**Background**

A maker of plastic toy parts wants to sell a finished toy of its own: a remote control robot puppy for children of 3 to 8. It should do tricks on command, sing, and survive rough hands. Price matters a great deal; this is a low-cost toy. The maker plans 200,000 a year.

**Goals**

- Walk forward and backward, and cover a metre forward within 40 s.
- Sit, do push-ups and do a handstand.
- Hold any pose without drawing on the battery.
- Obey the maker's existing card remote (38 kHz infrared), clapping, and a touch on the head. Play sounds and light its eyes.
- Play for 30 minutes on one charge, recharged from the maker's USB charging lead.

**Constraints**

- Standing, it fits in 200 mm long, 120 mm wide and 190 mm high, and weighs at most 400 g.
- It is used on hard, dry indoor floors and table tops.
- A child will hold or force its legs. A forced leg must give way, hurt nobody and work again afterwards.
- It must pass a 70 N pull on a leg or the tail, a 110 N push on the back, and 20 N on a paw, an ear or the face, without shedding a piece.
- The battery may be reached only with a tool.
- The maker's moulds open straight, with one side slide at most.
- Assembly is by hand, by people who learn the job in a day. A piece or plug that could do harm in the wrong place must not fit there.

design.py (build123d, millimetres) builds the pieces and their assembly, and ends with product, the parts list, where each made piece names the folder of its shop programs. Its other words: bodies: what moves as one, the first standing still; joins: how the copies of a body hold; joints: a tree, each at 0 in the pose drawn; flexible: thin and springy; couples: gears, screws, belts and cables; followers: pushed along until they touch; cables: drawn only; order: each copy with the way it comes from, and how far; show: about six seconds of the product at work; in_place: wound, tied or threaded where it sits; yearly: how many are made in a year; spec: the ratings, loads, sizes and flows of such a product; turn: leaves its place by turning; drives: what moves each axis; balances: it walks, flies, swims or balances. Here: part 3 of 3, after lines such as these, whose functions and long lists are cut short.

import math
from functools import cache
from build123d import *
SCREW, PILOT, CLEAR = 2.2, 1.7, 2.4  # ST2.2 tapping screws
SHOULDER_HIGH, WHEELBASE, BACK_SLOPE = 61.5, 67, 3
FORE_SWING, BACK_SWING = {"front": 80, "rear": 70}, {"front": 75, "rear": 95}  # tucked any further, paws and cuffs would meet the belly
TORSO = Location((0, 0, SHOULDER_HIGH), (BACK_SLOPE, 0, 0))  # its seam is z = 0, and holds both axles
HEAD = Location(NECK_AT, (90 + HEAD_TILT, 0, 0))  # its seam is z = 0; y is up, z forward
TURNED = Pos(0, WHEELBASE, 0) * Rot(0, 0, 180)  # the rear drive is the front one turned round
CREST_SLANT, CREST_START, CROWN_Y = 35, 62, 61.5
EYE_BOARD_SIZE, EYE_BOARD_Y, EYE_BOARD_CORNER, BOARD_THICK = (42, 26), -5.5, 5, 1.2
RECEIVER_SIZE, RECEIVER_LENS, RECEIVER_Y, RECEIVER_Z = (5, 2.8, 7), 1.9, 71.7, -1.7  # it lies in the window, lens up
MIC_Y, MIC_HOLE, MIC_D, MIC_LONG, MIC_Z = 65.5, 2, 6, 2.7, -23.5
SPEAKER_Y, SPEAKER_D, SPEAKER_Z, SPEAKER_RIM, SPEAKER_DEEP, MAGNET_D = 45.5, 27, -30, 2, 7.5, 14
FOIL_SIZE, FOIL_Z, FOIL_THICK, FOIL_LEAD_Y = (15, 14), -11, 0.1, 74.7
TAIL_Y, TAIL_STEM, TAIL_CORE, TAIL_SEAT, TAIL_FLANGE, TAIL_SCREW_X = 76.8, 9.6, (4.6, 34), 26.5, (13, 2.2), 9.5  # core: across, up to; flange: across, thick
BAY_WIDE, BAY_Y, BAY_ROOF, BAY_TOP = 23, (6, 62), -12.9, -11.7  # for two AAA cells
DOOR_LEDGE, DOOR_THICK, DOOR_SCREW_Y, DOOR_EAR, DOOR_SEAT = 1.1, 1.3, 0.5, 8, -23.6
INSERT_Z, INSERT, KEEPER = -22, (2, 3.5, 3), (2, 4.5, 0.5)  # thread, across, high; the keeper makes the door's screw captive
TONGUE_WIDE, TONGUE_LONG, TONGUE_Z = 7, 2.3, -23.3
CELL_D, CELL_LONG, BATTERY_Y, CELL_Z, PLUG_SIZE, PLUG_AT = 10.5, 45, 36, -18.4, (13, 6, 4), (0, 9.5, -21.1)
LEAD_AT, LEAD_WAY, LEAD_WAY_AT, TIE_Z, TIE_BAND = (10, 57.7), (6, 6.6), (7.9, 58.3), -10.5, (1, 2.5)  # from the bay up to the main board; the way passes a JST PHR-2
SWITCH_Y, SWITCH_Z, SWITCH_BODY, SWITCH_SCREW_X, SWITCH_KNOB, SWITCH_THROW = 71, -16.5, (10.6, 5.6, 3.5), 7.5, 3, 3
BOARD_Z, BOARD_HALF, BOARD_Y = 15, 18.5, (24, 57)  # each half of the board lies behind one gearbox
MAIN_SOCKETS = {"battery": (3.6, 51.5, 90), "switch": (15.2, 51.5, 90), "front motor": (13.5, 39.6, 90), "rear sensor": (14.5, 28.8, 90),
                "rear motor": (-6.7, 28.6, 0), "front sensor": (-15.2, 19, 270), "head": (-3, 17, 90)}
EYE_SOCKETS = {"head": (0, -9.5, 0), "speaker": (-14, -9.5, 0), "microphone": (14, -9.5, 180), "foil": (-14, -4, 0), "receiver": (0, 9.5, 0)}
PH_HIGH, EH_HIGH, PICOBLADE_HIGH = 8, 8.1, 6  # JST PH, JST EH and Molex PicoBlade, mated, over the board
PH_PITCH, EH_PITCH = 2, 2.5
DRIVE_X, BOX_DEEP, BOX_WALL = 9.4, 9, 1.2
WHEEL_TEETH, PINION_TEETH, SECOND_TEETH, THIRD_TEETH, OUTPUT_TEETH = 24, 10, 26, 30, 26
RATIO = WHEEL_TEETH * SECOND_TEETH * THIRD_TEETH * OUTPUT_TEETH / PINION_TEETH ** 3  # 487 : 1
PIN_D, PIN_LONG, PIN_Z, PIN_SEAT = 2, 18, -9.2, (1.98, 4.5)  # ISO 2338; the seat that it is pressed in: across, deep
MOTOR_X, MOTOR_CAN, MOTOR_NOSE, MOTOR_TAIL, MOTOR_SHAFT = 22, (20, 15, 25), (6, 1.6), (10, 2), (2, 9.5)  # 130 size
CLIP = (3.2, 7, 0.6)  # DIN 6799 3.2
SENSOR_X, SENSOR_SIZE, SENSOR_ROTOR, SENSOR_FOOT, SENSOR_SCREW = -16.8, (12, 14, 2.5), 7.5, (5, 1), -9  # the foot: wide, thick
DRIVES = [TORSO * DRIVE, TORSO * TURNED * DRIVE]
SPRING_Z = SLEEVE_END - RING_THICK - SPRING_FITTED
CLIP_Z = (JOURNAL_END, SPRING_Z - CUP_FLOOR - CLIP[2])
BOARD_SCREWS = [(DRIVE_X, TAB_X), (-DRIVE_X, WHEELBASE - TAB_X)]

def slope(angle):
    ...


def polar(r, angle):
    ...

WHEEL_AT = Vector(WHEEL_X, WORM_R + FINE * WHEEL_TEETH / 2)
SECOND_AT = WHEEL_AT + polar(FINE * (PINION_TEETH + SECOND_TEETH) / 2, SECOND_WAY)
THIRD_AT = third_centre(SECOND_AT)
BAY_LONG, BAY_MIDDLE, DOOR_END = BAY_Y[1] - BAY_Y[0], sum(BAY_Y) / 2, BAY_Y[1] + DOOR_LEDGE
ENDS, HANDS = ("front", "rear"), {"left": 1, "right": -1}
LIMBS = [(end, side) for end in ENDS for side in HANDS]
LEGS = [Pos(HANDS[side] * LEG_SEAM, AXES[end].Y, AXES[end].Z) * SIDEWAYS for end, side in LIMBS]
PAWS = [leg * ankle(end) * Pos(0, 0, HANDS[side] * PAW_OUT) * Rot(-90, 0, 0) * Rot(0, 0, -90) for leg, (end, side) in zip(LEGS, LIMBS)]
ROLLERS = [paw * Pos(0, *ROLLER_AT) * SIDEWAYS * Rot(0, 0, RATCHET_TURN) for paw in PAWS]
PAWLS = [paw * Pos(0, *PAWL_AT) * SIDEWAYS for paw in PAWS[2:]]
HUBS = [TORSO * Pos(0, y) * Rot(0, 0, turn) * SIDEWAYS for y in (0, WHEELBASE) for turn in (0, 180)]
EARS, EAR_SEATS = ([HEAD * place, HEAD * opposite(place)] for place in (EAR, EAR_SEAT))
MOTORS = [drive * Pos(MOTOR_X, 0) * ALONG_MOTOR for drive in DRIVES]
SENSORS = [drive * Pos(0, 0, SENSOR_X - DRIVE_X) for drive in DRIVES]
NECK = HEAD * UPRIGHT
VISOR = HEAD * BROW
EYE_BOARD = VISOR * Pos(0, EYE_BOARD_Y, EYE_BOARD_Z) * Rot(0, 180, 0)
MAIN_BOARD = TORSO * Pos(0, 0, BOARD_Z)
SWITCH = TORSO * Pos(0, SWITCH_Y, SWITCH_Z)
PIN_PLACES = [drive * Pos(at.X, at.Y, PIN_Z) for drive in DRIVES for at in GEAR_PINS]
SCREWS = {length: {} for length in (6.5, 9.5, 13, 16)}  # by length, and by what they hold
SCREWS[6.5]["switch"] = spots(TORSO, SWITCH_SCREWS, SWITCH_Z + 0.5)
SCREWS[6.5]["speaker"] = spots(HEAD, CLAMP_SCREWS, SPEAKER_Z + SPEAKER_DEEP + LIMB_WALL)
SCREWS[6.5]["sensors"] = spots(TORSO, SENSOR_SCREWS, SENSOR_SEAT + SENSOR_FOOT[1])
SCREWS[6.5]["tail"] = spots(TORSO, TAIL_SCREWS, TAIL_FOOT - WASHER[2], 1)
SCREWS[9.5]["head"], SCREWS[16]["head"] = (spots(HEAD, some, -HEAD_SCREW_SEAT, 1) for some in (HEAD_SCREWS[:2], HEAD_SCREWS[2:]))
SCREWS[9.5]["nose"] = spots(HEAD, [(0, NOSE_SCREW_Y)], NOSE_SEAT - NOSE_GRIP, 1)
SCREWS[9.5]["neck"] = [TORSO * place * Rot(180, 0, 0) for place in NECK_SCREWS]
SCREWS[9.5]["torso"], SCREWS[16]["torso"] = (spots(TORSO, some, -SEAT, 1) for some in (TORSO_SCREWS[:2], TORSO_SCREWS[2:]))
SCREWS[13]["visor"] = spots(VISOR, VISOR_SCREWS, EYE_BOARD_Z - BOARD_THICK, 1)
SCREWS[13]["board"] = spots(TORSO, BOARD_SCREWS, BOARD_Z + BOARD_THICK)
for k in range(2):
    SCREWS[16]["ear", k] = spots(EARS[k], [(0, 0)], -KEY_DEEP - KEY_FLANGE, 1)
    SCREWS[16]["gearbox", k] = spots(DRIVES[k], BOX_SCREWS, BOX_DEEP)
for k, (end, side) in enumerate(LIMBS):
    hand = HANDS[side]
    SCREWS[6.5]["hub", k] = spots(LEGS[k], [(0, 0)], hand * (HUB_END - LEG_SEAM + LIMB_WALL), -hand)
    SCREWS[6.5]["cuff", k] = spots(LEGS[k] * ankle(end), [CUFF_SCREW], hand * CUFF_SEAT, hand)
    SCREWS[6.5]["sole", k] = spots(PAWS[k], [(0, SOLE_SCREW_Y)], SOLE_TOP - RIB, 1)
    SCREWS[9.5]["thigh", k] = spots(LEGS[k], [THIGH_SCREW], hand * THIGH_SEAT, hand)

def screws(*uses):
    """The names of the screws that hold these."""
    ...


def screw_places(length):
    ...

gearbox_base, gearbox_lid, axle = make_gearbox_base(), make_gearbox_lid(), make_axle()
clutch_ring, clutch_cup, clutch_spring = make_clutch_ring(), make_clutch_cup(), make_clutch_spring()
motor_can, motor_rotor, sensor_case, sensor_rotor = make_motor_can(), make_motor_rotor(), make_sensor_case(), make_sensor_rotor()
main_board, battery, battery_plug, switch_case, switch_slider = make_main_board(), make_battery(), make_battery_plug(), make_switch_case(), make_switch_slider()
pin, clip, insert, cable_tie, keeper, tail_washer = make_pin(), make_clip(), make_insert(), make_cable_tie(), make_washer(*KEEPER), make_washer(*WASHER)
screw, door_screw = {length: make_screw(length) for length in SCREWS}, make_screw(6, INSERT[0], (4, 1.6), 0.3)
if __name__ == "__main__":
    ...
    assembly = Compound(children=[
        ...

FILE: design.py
        *[drive * Pos(0, 0, -DRIVE_X) * Rot(0, 0, 90) * axle for drive in DRIVES],  # Axle
        *[drive * clutch_ring for drive in DRIVES],  # Clutch ring
        *[drive * Pos(0, 0, SPRING_Z) * clutch_spring for drive in DRIVES],  # Clutch spring
        *[drive * clutch_cup for drive in DRIVES],  # Clutch cup
        *[drive * Pos(0, 0, z) * clip for drive in DRIVES for z in CLIP_Z],  # Clip
        *[place * sensor_case for place in SENSORS],  # Sensor case
        *[place * sensor_rotor for place in SENSORS],  # Sensor rotor
        *[place * pin for place in PIN_PLACES],  # Pin
        MAIN_BOARD * main_board,  # Main board-1
        TORSO * Pos(0, BATTERY_Y, CELL_Z) * battery,  # Battery-1
        TORSO * Pos(PLUG_AT) * battery_plug,  # Battery plug-1
        TORSO * Pos(*BOARD_SCREWS[0], TIE_Z) * cable_tie,  # Cable tie-1
        SWITCH * switch_case,  # Switch case-1
        SWITCH * Pos(SWITCH_THROW / 2, 0) * switch_slider,  # Switch slider-1
        TORSO * Pos(0, DOOR_SCREW_Y, INSERT_Z) * insert,  # Door insert-1
        TORSO * Pos(0, DOOR_SCREW_Y, DOOR_SEAT) * keeper,  # Screw keeper-1
        TORSO * Pos(0, DOOR_SCREW_Y, DOOR_SEAT - DOOR_THICK) * Rot(180, 0, 0) * door_screw,  # Door screw-1
        *[place * screw[6.5] for place in screw_places(6.5)],  # Screw 6.5
        *[place * screw[9.5] for place in screw_places(9.5)],  # Screw 9.5
        *[place * screw[13] for place in screw_places(13)],  # Screw 13
        *[place * screw[16] for place in screw_places(16)],  # Screw 16
    ])


# ---- The product

def at(frame, *point):
    return list((frame * Pos(*point)).position)


def way(frame, *direction):
    return list(((frame * Pos(*direction)).position - frame.position).normalized())


def put(names, frame, *direction, travel=40):
    return {"put": [names] if isinstance(names, str) else names, "from": way(frame, *direction), "travel": travel}


def made(material, finish, *names):
    return {name: {"folder": name.lower().replace(" ", "_"), "material": material, "finish": finish} for name in names}


def hinge(name, on, moves, frame, **more):
    return {"name": name, "type": "hinge", "on": on, "moves": moves, "at": at(frame, 0, 0, 0), "axis": way(frame, 0, 0, 1), **more}


def on(frame, *points):
    return [(frame * Pos(point)).position for point in points]


def cable(d, colour, corners):
    """A lead that runs straight between these corners and bends round them at a little over three diameters."""
    through = [(corners[0], corners[1] - corners[0])]
    for before, corner, after in zip(corners, corners[1:], corners[2:]):
        into, out = (corner - before).normalized(), (after - corner).normalized()
        reach = 3.2 * d * slope(into.get_angle(out) / 2)
        through += [(corner - into * reach, into), (corner + out * reach, out)]
    through.append((corners[-1], corners[-1] - corners[-2]))
    return {"d": d, "finish": f"{colour} plastic", "through": [["torso", list(point), list(along.normalized())] for point, along in through]}

def into_main(socket, pole, d, plug=PH_HIGH):
    """The last corner and the end of a lead that comes down into a socket of the main board; it bends above its plug. pole: along the row, from its middle."""
    x, y, turn = MAIN_SOCKETS[socket]
    row, top = Vector(x, y) + polar(pole, turn % 180), BOARD_Z + BOARD_THICK
    return on(TORSO, (row.X, row.Y, top + plug + 3.3 * d), (row.X, row.Y, top))


def into_eye(socket, pole, high=10):
    x, y, _ = EYE_SOCKETS[socket]
    return on(EYE_BOARD, (x + pole, y, high), (x + pole, y, BOARD_THICK))


POWER_LEAD, SIGNAL_LEAD, RIBBON, HARNESS = 1, 0.7, 0.9, 1.8
cables = []
for pole, colour in ((-1, "red"), (1, "black")):
    end_x, y, z, roof_z = PLUG_SIZE[0] / 2, PLUG_AT[1] - 0.7 * pole, PLUG_AT[2], BAY_ROOF - 0.9
    lead_x, lead_y = LEAD_AT[0] - 0.55 * pole, LEAD_AT[1]
    cables += [
        cable(POWER_LEAD, colour, on(TORSO, (6 + pole, BATTERY_Y - CELL_LONG / 2, roof_z), (6 + pole, y, roof_z), (-LEAD_AT[0], y, roof_z), (-LEAD_AT[0], y, z), (-end_x, y, z))),
        cable(POWER_LEAD, colour, on(TORSO, (end_x, y, z), (lead_x + 0.5, y, z), (lead_x, y, roof_z), (lead_x, lead_y, roof_z), (lead_x, lead_y, -5), (4 + pole, 58.9, 8), (4 + pole, 59.5, 28))
              + into_main("battery", pole, POWER_LEAD)),
        cable(POWER_LEAD, "red", on(SWITCH, (2.5 + pole, 0, 4), (2.5 + pole, 0, 8.8), (10 + pole, 5, 8.8), (10 + pole, 5, 30), (10 + pole, -8, 44)) + into_main("switch", pole * PH_PITCH, POWER_LEAD)),
        # The leads from the skull lie in long loops, so that the face can lie beside it while they are plugged in.
        cable(SIGNAL_LEAD, colour, on(HEAD, (6 + pole, SPEAKER_Y - 8, SPEAKER_Z + 3.1), (6 + pole, SPEAKER_Y - 8, -19), (21 + pole, 29, -15), (23 + pole, 29, 27), (16 + pole, 23, 31),
                                      (20 + pole, 23, -8), (13 + pole, 27, -8)) + into_eye("speaker", -0.6 * pole)),
        cable(SIGNAL_LEAD, colour, on(HEAD, (pole, MIC_Y, MIC_Z + MIC_LONG), (pole, MIC_Y, -16), (pole - 21, 29, -15), (pole - 23, 29, 27), (pole - 16, 23, 31),
                                      (pole - 20, 23, -8), (pole - 13, 27, -8)) + into_eye("microphone", -0.6 * pole))]
    for end, unit, sense, over_x in zip(ENDS, (TORSO, TORSO * TURNED), (1, -1), (12, 7)):
        x, y = DRIVE_X + MOTOR_CAN[1] / 2 - 0.4, BOARD_Y[1] + 1.9 + 0.6 * pole
        cables.append(cable(POWER_LEAD, colour, on(unit, (x, MOTOR_X + MOTOR_CAN[2], -3 * pole), (x, y, -3 * pole), (x - 3, y, 16), (over_x - 0.7 * pole, y, 26), (over_x - 3 - 0.7 * pole, y - 10, 27.5))
                            + into_main(f"{end} motor", sense * pole * EH_PITCH / 2, POWER_LEAD, EH_HIGH)))
cables += [
    cable(RIBBON, "grey", on(TORSO, (SENSOR_X, 0, 8), (SENSOR_X, 0, 14), (-11, 6, 25)) + into_main("front sensor", 0, RIBBON, PICOBLADE_HIGH)),
    cable(RIBBON, "grey", on(TORSO, (-SENSOR_X, WHEELBASE, 8), (-SENSOR_X, WHEELBASE, 19), (8, 58, 24), (8, 31, 25.2)) + into_main("rear sensor", 0, RIBBON, PICOBLADE_HIGH)),
    cable(RIBBON, "grey", on(HEAD, (0, RECEIVER_Y + 1, RECEIVER_Z), (0, RECEIVER_Y + 1, -6), (0, 52, -6)) + into_eye("receiver", 0, 11)),
    cable(SIGNAL_LEAD, "yellow", on(HEAD, (0, FOIL_LEAD_Y, FOIL_Z), (0, CROWN_Y, FOIL_Z), (17, CROWN_Y, -5), (17, 36, -6), (8, 27, 2), (7, 28, 38), (1, 24, 38), (6, 22, 6), (11, 34, 4))
          + into_eye("foil", -0.6)),
    *[cable(HARNESS, colour, into_main("head", 2.5 * half, HARNESS, 3.5 + 0.8 * half)[::-1]
            + on(HEAD, (1.3 * half, -5.5, 0), (1.3 * half, 12, 0), (19 * half, 14, 6), (19 * half, 17, -11)) + into_eye("head", -2.5 * half, 35))
      for half, colour in ((-1, "black"), (1, "grey"))]]  # its loop in the head pays out when the back is lifted off

SHELLS = [[f"{end.title()} {side} {half}-1" for half in ("inner", "outer")] for end, side in LIMBS]
AXIS_NAMES, GREASE = ("shoulders", "hips"), "PTFE silicone grease NLGI 2"
TRAIN = (("third gear", "Third gear", THIRD_AT, OUTPUT_TEETH), ("second gear", "Second gear", SECOND_AT, THIRD_TEETH), ("worm wheel", "Worm wheel", WHEEL_AT, SECOND_TEETH))
bodies, joins, joints, couples, followers, drives, groups = {"torso": ["Belly shell-1"]}, [], [], [], [], [], []

for k, end in enumerate(ENDS):
    n, drive, legs = k + 1, DRIVES[k], f"{end} legs"
    pins, clips = [f"Pin-{3 * k + i}" for i in (1, 2, 3)], [f"Clip-{2 * k + i}" for i in (1, 2)]
    bodies[legs] = [f"{name}-{n}" for name in ("Axle", "Output gear", "Clutch ring", "Clutch spring", "Clutch cup", "Sensor rotor")] + clips
    joints.append(hinge(AXIS_NAMES[k], "torso", legs, HUBS[2 * k], range=[-FORE_SWING[end], BACK_SWING[end]]))
    driver, driven, sense = AXIS_NAMES[k], f"Output gear-{n}", -1 if end == "front" else 1
    for name, piece, centre, count in TRAIN:
        bodies[f"{end} {name}"] = [f"{piece}-{n}"]
        joints.append(hinge(f"{end} {name}", "torso", f"{end} {name}", drive * Pos(centre)))
        couples.append({"follows": f"{end} {name}", "drive": driver, "ratio": sense * count / PINION_TEETH, "between": [f"{piece}-{n}", driven]})
        driver, driven, sense = f"{end} {name}", f"{piece}-{n}", -1
    bodies[f"{end} rotor"] = [f"Motor rotor-{n}", f"Worm-{n}"]
    joints.append(hinge(f"{end} rotor", "torso", f"{end} rotor", MOTORS[k]))
    couples.append({"follows": f"{end} rotor", "drive": driver, "ratio": WHEEL_TEETH, "between": [f"Worm-{n}", driven]})
    # At 2.4 V the motor runs free at 8500 rpm; behind cells, fuse and bridge it stalls at 2 mN m. Worm and gears pass 30 % of that, 0.29 N m, and the clutch sets the peak.
    drives.append({"joint": AXIS_NAMES[k], "by": [f"Motor can-{n}", f"Motor rotor-{n}"], "rated": 0.1, "peak": 0.25, "speed": round(8500 * 6 / RATIO), "brake": False})
    joins.append([f"Worm-{n}", f"Motor rotor-{n}", "press"])
    joins += [[f"Clutch cup-{n}", f"Axle-{n}", "press"], *[[pin, f"Gearbox base-{n}", "press"] for pin in pins]]
    groups += [
        {"group": f"{end} motor", "steps": [{"put": [f"Motor can-{n}", f"Motor rotor-{n}"]}, put(f"Worm-{n}", MOTORS[k], 0, 0, 1)]},
        {"group": f"{end} axle", "steps": [{"put": [f"Axle-{n}"]}, put(clips[0], drive, -1, 0, 0)]},  # its first clip is the shoulder that it goes in to
        {"group": f"{end} drive", "steps": [
            {"put": [f"Gearbox base-{n}"]},
            *[put(names, drive, 0, 0, 1) for names in (pins, f"Output gear-{n}", f"Third gear-{n}", f"Worm wheel-{n}", f"Second gear-{n}")],
            {**put(f"@{end} motor", drive, 0, 0, 1), "grease": f"0.3 g of {GREASE} on worm, teeth, pins and journals"},
            *[put(names, drive, 0, 0, 1) for names in (f"Gearbox lid-{n}", screws(("gearbox", k)))],
            put(f"@{end} axle", drive, 0, 0, 1, travel=70),
            {**put(f"Clutch ring-{n}", drive, 0, 0, -1), "grease": f"0.1 g of {GREASE} on dogs and ears"},
            *[put(f"{name}-{n}", drive, 0, 0, -1) for name in ("Clutch spring", "Clutch cup")],
            put(clips[1], drive, -1, 0, 0),
            put([f"Sensor case-{n}", f"Sensor rotor-{n}"], drive, 0, 0, -1)]}]

for k, (end, side) in enumerate(LIMBS):
    n, hand, limb = k + 1, HANDS[side], f"{end} {side}"
    tyres, pads, pawls = [f"Tyre-{2 * k + i}" for i in (1, 2)], [f"Grip pad-{n}"] * (end == "front"), [f"Pawl-{n - 2}"] * (end == "rear")
    bodies[f"{end} legs"] += [*SHELLS[k], *[f"{name}-{n}" for name in ("Leg hub", "Paw", "Sole")], *pads, *screws(*[(use, k) for use in ("hub", "cuff", "sole", "thigh")])]
    bodies[f"{limb} roller"] = [f"Roller-{n}", *tyres]
    joints.append(hinge(f"{limb} roller", f"{end} legs", f"{limb} roller", ROLLERS[k]))
    if pawls:
        bodies[f"{limb} pawl"] = pawls
        joints.append(hinge(f"{limb} pawl", f"{end} legs", f"{limb} pawl", PAWLS[k - 2], range=[-1, 20]))
        followers.append({"joint": f"{limb} pawl", "between": [*pawls, f"Roller-{n}"], "toward": -1})
    joins += [[f"Leg hub-{n}", other, "press"] for other in (f"Axle-{k // 2 + 1}", SHELLS[k][0])]
    joins += [[tyre, f"Roller-{n}", "press"] for tyre in tyres] + [[pad, f"Sole-{n}", "glue"] for pad in pads]
    groups += [
        {"group": f"{limb} wheel", "steps": [{"put": [f"Roller-{n}"]}, put(tyres[0], ROLLERS[k], 0, 0, 1), put(tyres[1], ROLLERS[k], 0, 0, -1)]},
        {"group": f"{limb} paw", "steps": [
            {"put": [f"Paw-{n}"]}, *[put(names, PAWS[k], 0, 0, -1) for names in (*pawls, f"@{limb} wheel", f"Sole-{n}", screws(("sole", k)), *pads)]]},
        {"group": f"{limb} leg", "steps": [
            {"put": [SHELLS[k][0]]},
            put(f"Leg hub-{n}", LEGS[k], 0, 0, -hand),
            *[put(names, LEGS[k], 0, 0, hand) for names in (screws(("hub", k)), f"@{limb} paw", SHELLS[k][1])],
            put(screws(("thigh", k), ("cuff", k)), LEGS[k], 0, 0, -hand)]}]

for k, side in enumerate(HANDS):
    inner, outer, panel = f"{side.title()} ear inner-1", f"Ear outer-{k + 1}", f"Ear panel-{k + 1}"
    joins += [[panel, outer, "glue"], [outer, inner, "glue"]]
    groups.append({"group": f"{side} ear", "steps": [
        {"put": [outer]}, put(panel, EARS[k], 0, 0, 1), *[put(names, EARS[k], 0, 0, -1) for names in (inner, screws(("ear", k)))]]})

TAIL_WAY = ((0, -4), (-5, -6), (-8, -4), (-14, -3), (0, -40))  # y, z; the tail follows its own curve through the rump
groups += [
    {"group": "face", "steps": [
        {"put": ["Face shell-1"]},
        put("Nose-1", HEAD, 0, 0, 1),
        put(screws("nose"), HEAD, 0, 0, -1, travel=60),
        put("Visor-1", VISOR, 0, 0, 1),
        *[put(names, VISOR, 0, 0, -1, travel=55) for names in ("Eye lens-1", "Eye baffle-1", "Eye board-1", screws("visor"))],
        *[put(name, HEAD, 0, 0, -1) for name in ("Receiver window-1", "Receiver-1")]]},
    {"group": "head", "steps": [
        {"put": ["Skull shell-1"]},
        *[put(names, HEAD, 0, 0, 1, travel=50) for names in (["Speaker-1", "Microphone-1", "Touch foil-1"], "Speaker clamp-1", screws("speaker"), "Neck pin-1")],
        put("@left ear", EAR_SEATS[0], -1, 0, 0),
        put("@right ear", EAR_SEATS[1], 1, 0, 0),
        put("@face", HEAD, 0, 0, 1),
        put(screws("head"), HEAD, 0, 0, -1)]},
    {"group": "back", "steps": [
        {"put": ["Back shell-1"]},
        {"put": ["Tail-1"], "path": [list(Vector(way(TORSO, 0, *move)) * Vector(move).length) for move in TAIL_WAY]},
        *[put(names, TORSO, 0, 0, -1) for names in (["Tail washer-1", "Tail washer-2"], screws("tail"))],
        put("Collar-1", TORSO, 0, 0, 1),
        put("@head", NECK, 0, 0, 1),
        put(screws("neck"), NECK, 0, 0, -1, travel=60)]}]

bodies["switch"] = ["Switch slider-1"]
joints.append({"name": "power", "type": "slide", "on": "torso", "moves": "switch", "at": at(SWITCH, 0, 0, 0), "axis": [1, 0, 0], "range": [-SWITCH_THROW, 0],
               "holds_by": ["Switch slider-1", "Switch case-1"]})
joins += [["Receiver-1", "Receiver window-1", "glue"], ["Microphone-1", "Skull shell-1", "glue"], ["Touch foil-1", "Skull shell-1", "glue"], ["Door insert-1", "Belly shell-1", "press"], ["Cable tie-1", "Belly shell-1", "tie"]]

MOTOR = {"bought": "brushed DC motor, 130 size, 2.4 V, 1.5 A stall, with knurled shaft and 100 nF suppressor", "material": "steel", "finish": "zinc steel"}
SENSOR = {"bought": "rotary position potentiometer 10 kOhm, hollow shaft 4 AF with key flat, fixing foot", "material": "PA6", "finish": "black plastic"}
SLIDE_SWITCH = {"bought": "panel slide switch 6 V 3 A, fixing holes 15 apart", "material": "steel"}

product = {
    "name": "Remote control robot puppy",
    "yearly": 200000,
    "pieces": {
        **made("ABS", "white plastic", "Belly shell", "Back shell", "Battery door", "Face shell", "Skull shell", "Neck pin", "Speaker clamp", "Gearbox base", "Gearbox lid",
               *[shell[:-2] for pair in SHELLS for shell in pair]),
        **made("ABS", "black plastic", "Visor", "Nose", "Eye baffle", "Ear outer", "Left ear inner", "Right ear inner", "Paw", "Sole"),
        **made("ABS", "#1e96f0 plastic", "Collar"),
        **made("ABS", "#28c8f0 plastic", "Ear panel"),
        **made("PC", "#50ebf0 plastic", "Eye lens"),  # milky, in the colour of its lamps
        **made("PC", "#c3c6cc plastic", "Receiver window"),  # milky, and passes infrared
        **made("TPE", "black rubber", "Tail"),
        **made("rubber", "black rubber", "Grip pad", "Tyre"),
        **made("acetal (POM)", "white plastic", "Worm", "Second gear", "Output gear", "Clutch cup", "Leg hub"),
        **made("acetal (POM)", "black plastic", "Roller"),
        **made("PA6", "#e6dfc8 plastic", "Worm wheel", "Third gear", "Clutch ring", "Pawl"),
        **made("free-cutting steel 11SMnPb30", "steel", "Axle"),
        **made("spring steel", "steel", "Clutch spring"),
        **made("FR4", "green plastic", "Main board", "Eye board"),
        "Motor can": {**MOTOR, "grams": 11},
        "Motor rotor": {**MOTOR, "grams": 5},
        "Sensor case": {**SENSOR, "grams": 0.4},
        "Sensor rotor": {**SENSOR, "grams": 0.1},
        "Switch case": {**SLIDE_SWITCH, "finish": "zinc steel", "grams": 0.8},
        "Switch slider": {**SLIDE_SWITCH, "finish": "black plastic", "grams": 0.1},
        # The battery is unplugged to go on its USB charging lead; that lead and the remote are left out
        "Battery": {"bought": "NiMH battery pack 2 x AAA, 2.4 V 500 mAh, with 2 A PTC strap between the cells, and lead", "material": "steel", "finish": "green plastic", "grams": 22},
        "Battery plug": {"bought": "keyed two-pole plug and socket, 3 A, on leads", "material": "PA6", "finish": "red plastic", "grams": 0.6},
        "Cable tie": {"bought": "cable tie 2.5 x 60, trimmed", "material": "PA6", "finish": "white plastic", "grams": 0.1, "flexible": True},
        "Speaker": {"bought": "speaker 27 mm, 8 Ohm 0.5 W", "material": "steel", "finish": "zinc steel", "grams": 5},
        "Microphone": {"bought": "electret microphone 6 x 2.7, 3 V", "material": "aluminium", "finish": "aluminium", "grams": 0.2},
        "Receiver": {"bought": "infrared receiver TSOP38238, 38 kHz, 3.3 V, on a three-core lead", "material": "PC", "finish": "black plastic", "grams": 0.2},
        "Touch foil": {"bought": "self-adhesive copper foil 15 x 14", "material": "copper", "finish": "copper", "grams": 0.1, "flexible": True},
        "Pin": {"bought": f"ISO2338 {PIN_D}x{PIN_LONG}"},
        "Clip": {"bought": f"DIN6799 {CLIP[0]}"},
        "Tail washer": {"bought": "wide washer DIN 9021 M2.5", "material": "steel", "finish": "zinc steel", "grams": 0.3},
        "Door insert": {"bought": "knurled brass press insert M2 x 3", "material": "brass", "finish": "brass", "grams": 0.15,
                        "threads": [{"male": False, "d": INSERT[0], "pitch": 0.4, "from": [0, 0, 0], "to": [0, 0, INSERT[2]]}]},
        "Screw keeper": {"bought": "nylon retaining washer M2", "material": "PA6", "finish": "white plastic", "grams": 0.01},
        "Door screw": {"bought": "ISO7045 M2x6"},
        **{f"Screw {length:g}": {"bought": f"TAPPING {SCREW}x{length:g}"} for length in SCREWS}},
    "bodies": bodies,
    "joins": joins,
    "joints": joints,
    "couples": couples,
    "followers": followers,
    "drives": drives,
    "balances": True,
    # Rails. Battery, 2.4 V, 2 A: two NiMH cells with a PTC strap between them, plug, main board J1, 2 A resettable fuse, slide switch on J2, which cuts everything.
    #   It feeds the bridges U3 (front motor, J3) and U4 (rear motor, J4), 1 A each at most; each has its own 0.5 A resettable fuse, which opens when its motor is held.
    # Logic, 3.3 V, 0.2 A, from the step-up converter U1: controller U2, sound memory U6 and amplifier U5; and, through Q1, the axles' potentiometers (ribbons to J5 and J6)
    #   and, by the harness from J7 through the neck, the eye board with its lamps, receiver, microphone and touch foil. The harness also carries the speaker's pair.
    #   U2 measures the cells; at 2.1 V it opens Q1 and sleeps.
    # Plugs. Battery: JST PHR-2, 2 A. Switch: JST PHR-3 with its middle way empty, 2 A. Motors: JST EHR-2, 3 A.
    "cables": cables,
    "order": [
        *groups,
        {"put": ["Belly shell-1"]},
        put("Battery plug-1", TORSO, 0, 0, -1),
        {"put": ["Cable tie-1"], "in_place": "tied"},
        *[put(names, TORSO, 0, 0, 1) for names in ("Door insert-1", ["Switch case-1", "Switch slider-1"], screws("switch"), "@front drive", "@rear drive", screws("sensors"),
                                                   "Main board-1", screws("board"))],
        *[put(f"@{end} {side} leg", TORSO, HANDS[side], 0, 0) for end, side in LIMBS],
        put("@back", TORSO, 0, 0, 1),
        *[put(names, TORSO, 0, 0, -1) for names in (screws("torso"), "Battery-1", "Screw keeper-1")],
        {**put("Battery door-1", TORSO, 0, -2, -1), "turn": {"at": at(TORSO, 0, DOOR_END, TONGUE_Z), "axis": [1, 0, 0], "angle": 15}},
        put("Door screw-1", TORSO, 0, 0, -1)],
    # The controller keeps the front and rear legs apart where their swings overlap.
    "show": [
        {"light": True, "seconds": 0.3},
        # Two steps of 24 mm or more, on the tyres alone. The rear wheels roll up under the body; then their pawls hold them, and the legs push.
        *[{"move": {"shoulders": shoulders, "hips": hips}, "seconds": 0.3} for shoulders, hips in ((8, -25), (-10, 0)) * 2],
        # It sits, rump down and rear legs stretched out behind, then lowers its chest for a push-up.
        {"move": {"shoulders": 20, "hips": 92}, "seconds": 0.9},
        {"move": {"shoulders": -40, "hips": 15}, "seconds": 0.75},
        # Handstand: it tips on its chest, and rises until it stands on its front paws, steadied by its nose. Its weight then lies 25 mm before the paws.
        {"move": {"shoulders": 70, "hips": -5}, "seconds": 1.1},
        {"move": {"shoulders": -45, "hips": 60}, "seconds": 1.1},
        # It brings its rear legs under it, pushes its weight back over the front pads, and comes down on its rear paws.
        {"move": {"shoulders": -45, "hips": -30}, "seconds": 0.9},
        {"move": {"shoulders": -70, "hips": -30}, "seconds": 0.25},
        {"move": {"shoulders": 0, "hips": -25}, "seconds": 0.7},
        {"move": {"shoulders": 0, "hips": 0}, "seconds": 0.25}],
    "spec": {
        "size": [175, 105, 170], "grams": 300, "volts": 2.4, "watts": 2.4, "run_hours": 0.5,
        "loads": [  # brief loads: a toy's 70 N pull with the torso held, its 110 N push, and a child's 20 N across a limb
            {"on": "Tail-1", "newtons": 70, "way": way(TORSO, 0, 0, 1), "at": at(TORSO, 0, TAIL_Y, TAIL_CORE[1] + 2)},
            {"on": "Front left outer-1", "newtons": 70, "way": [1, 0, 0], "at": at(LEGS[0], 0, 0, 10)},
            {"on": "Back shell-1", "newtons": 110, "way": [0, 0, -1], "at": at(TORSO, 0, WHEELBASE / 2, 31)},
            {"on": "Paw-1", "newtons": 20, "way": [-1, 0, 0]},
            {"on": "Ear outer-1", "newtons": 20, "way": [1, 0, 0], "at": at(EARS[0], 0, -38, 2)},
            {"on": "Nose-1", "newtons": 20, "way": [0, 0, 1]}]},
}
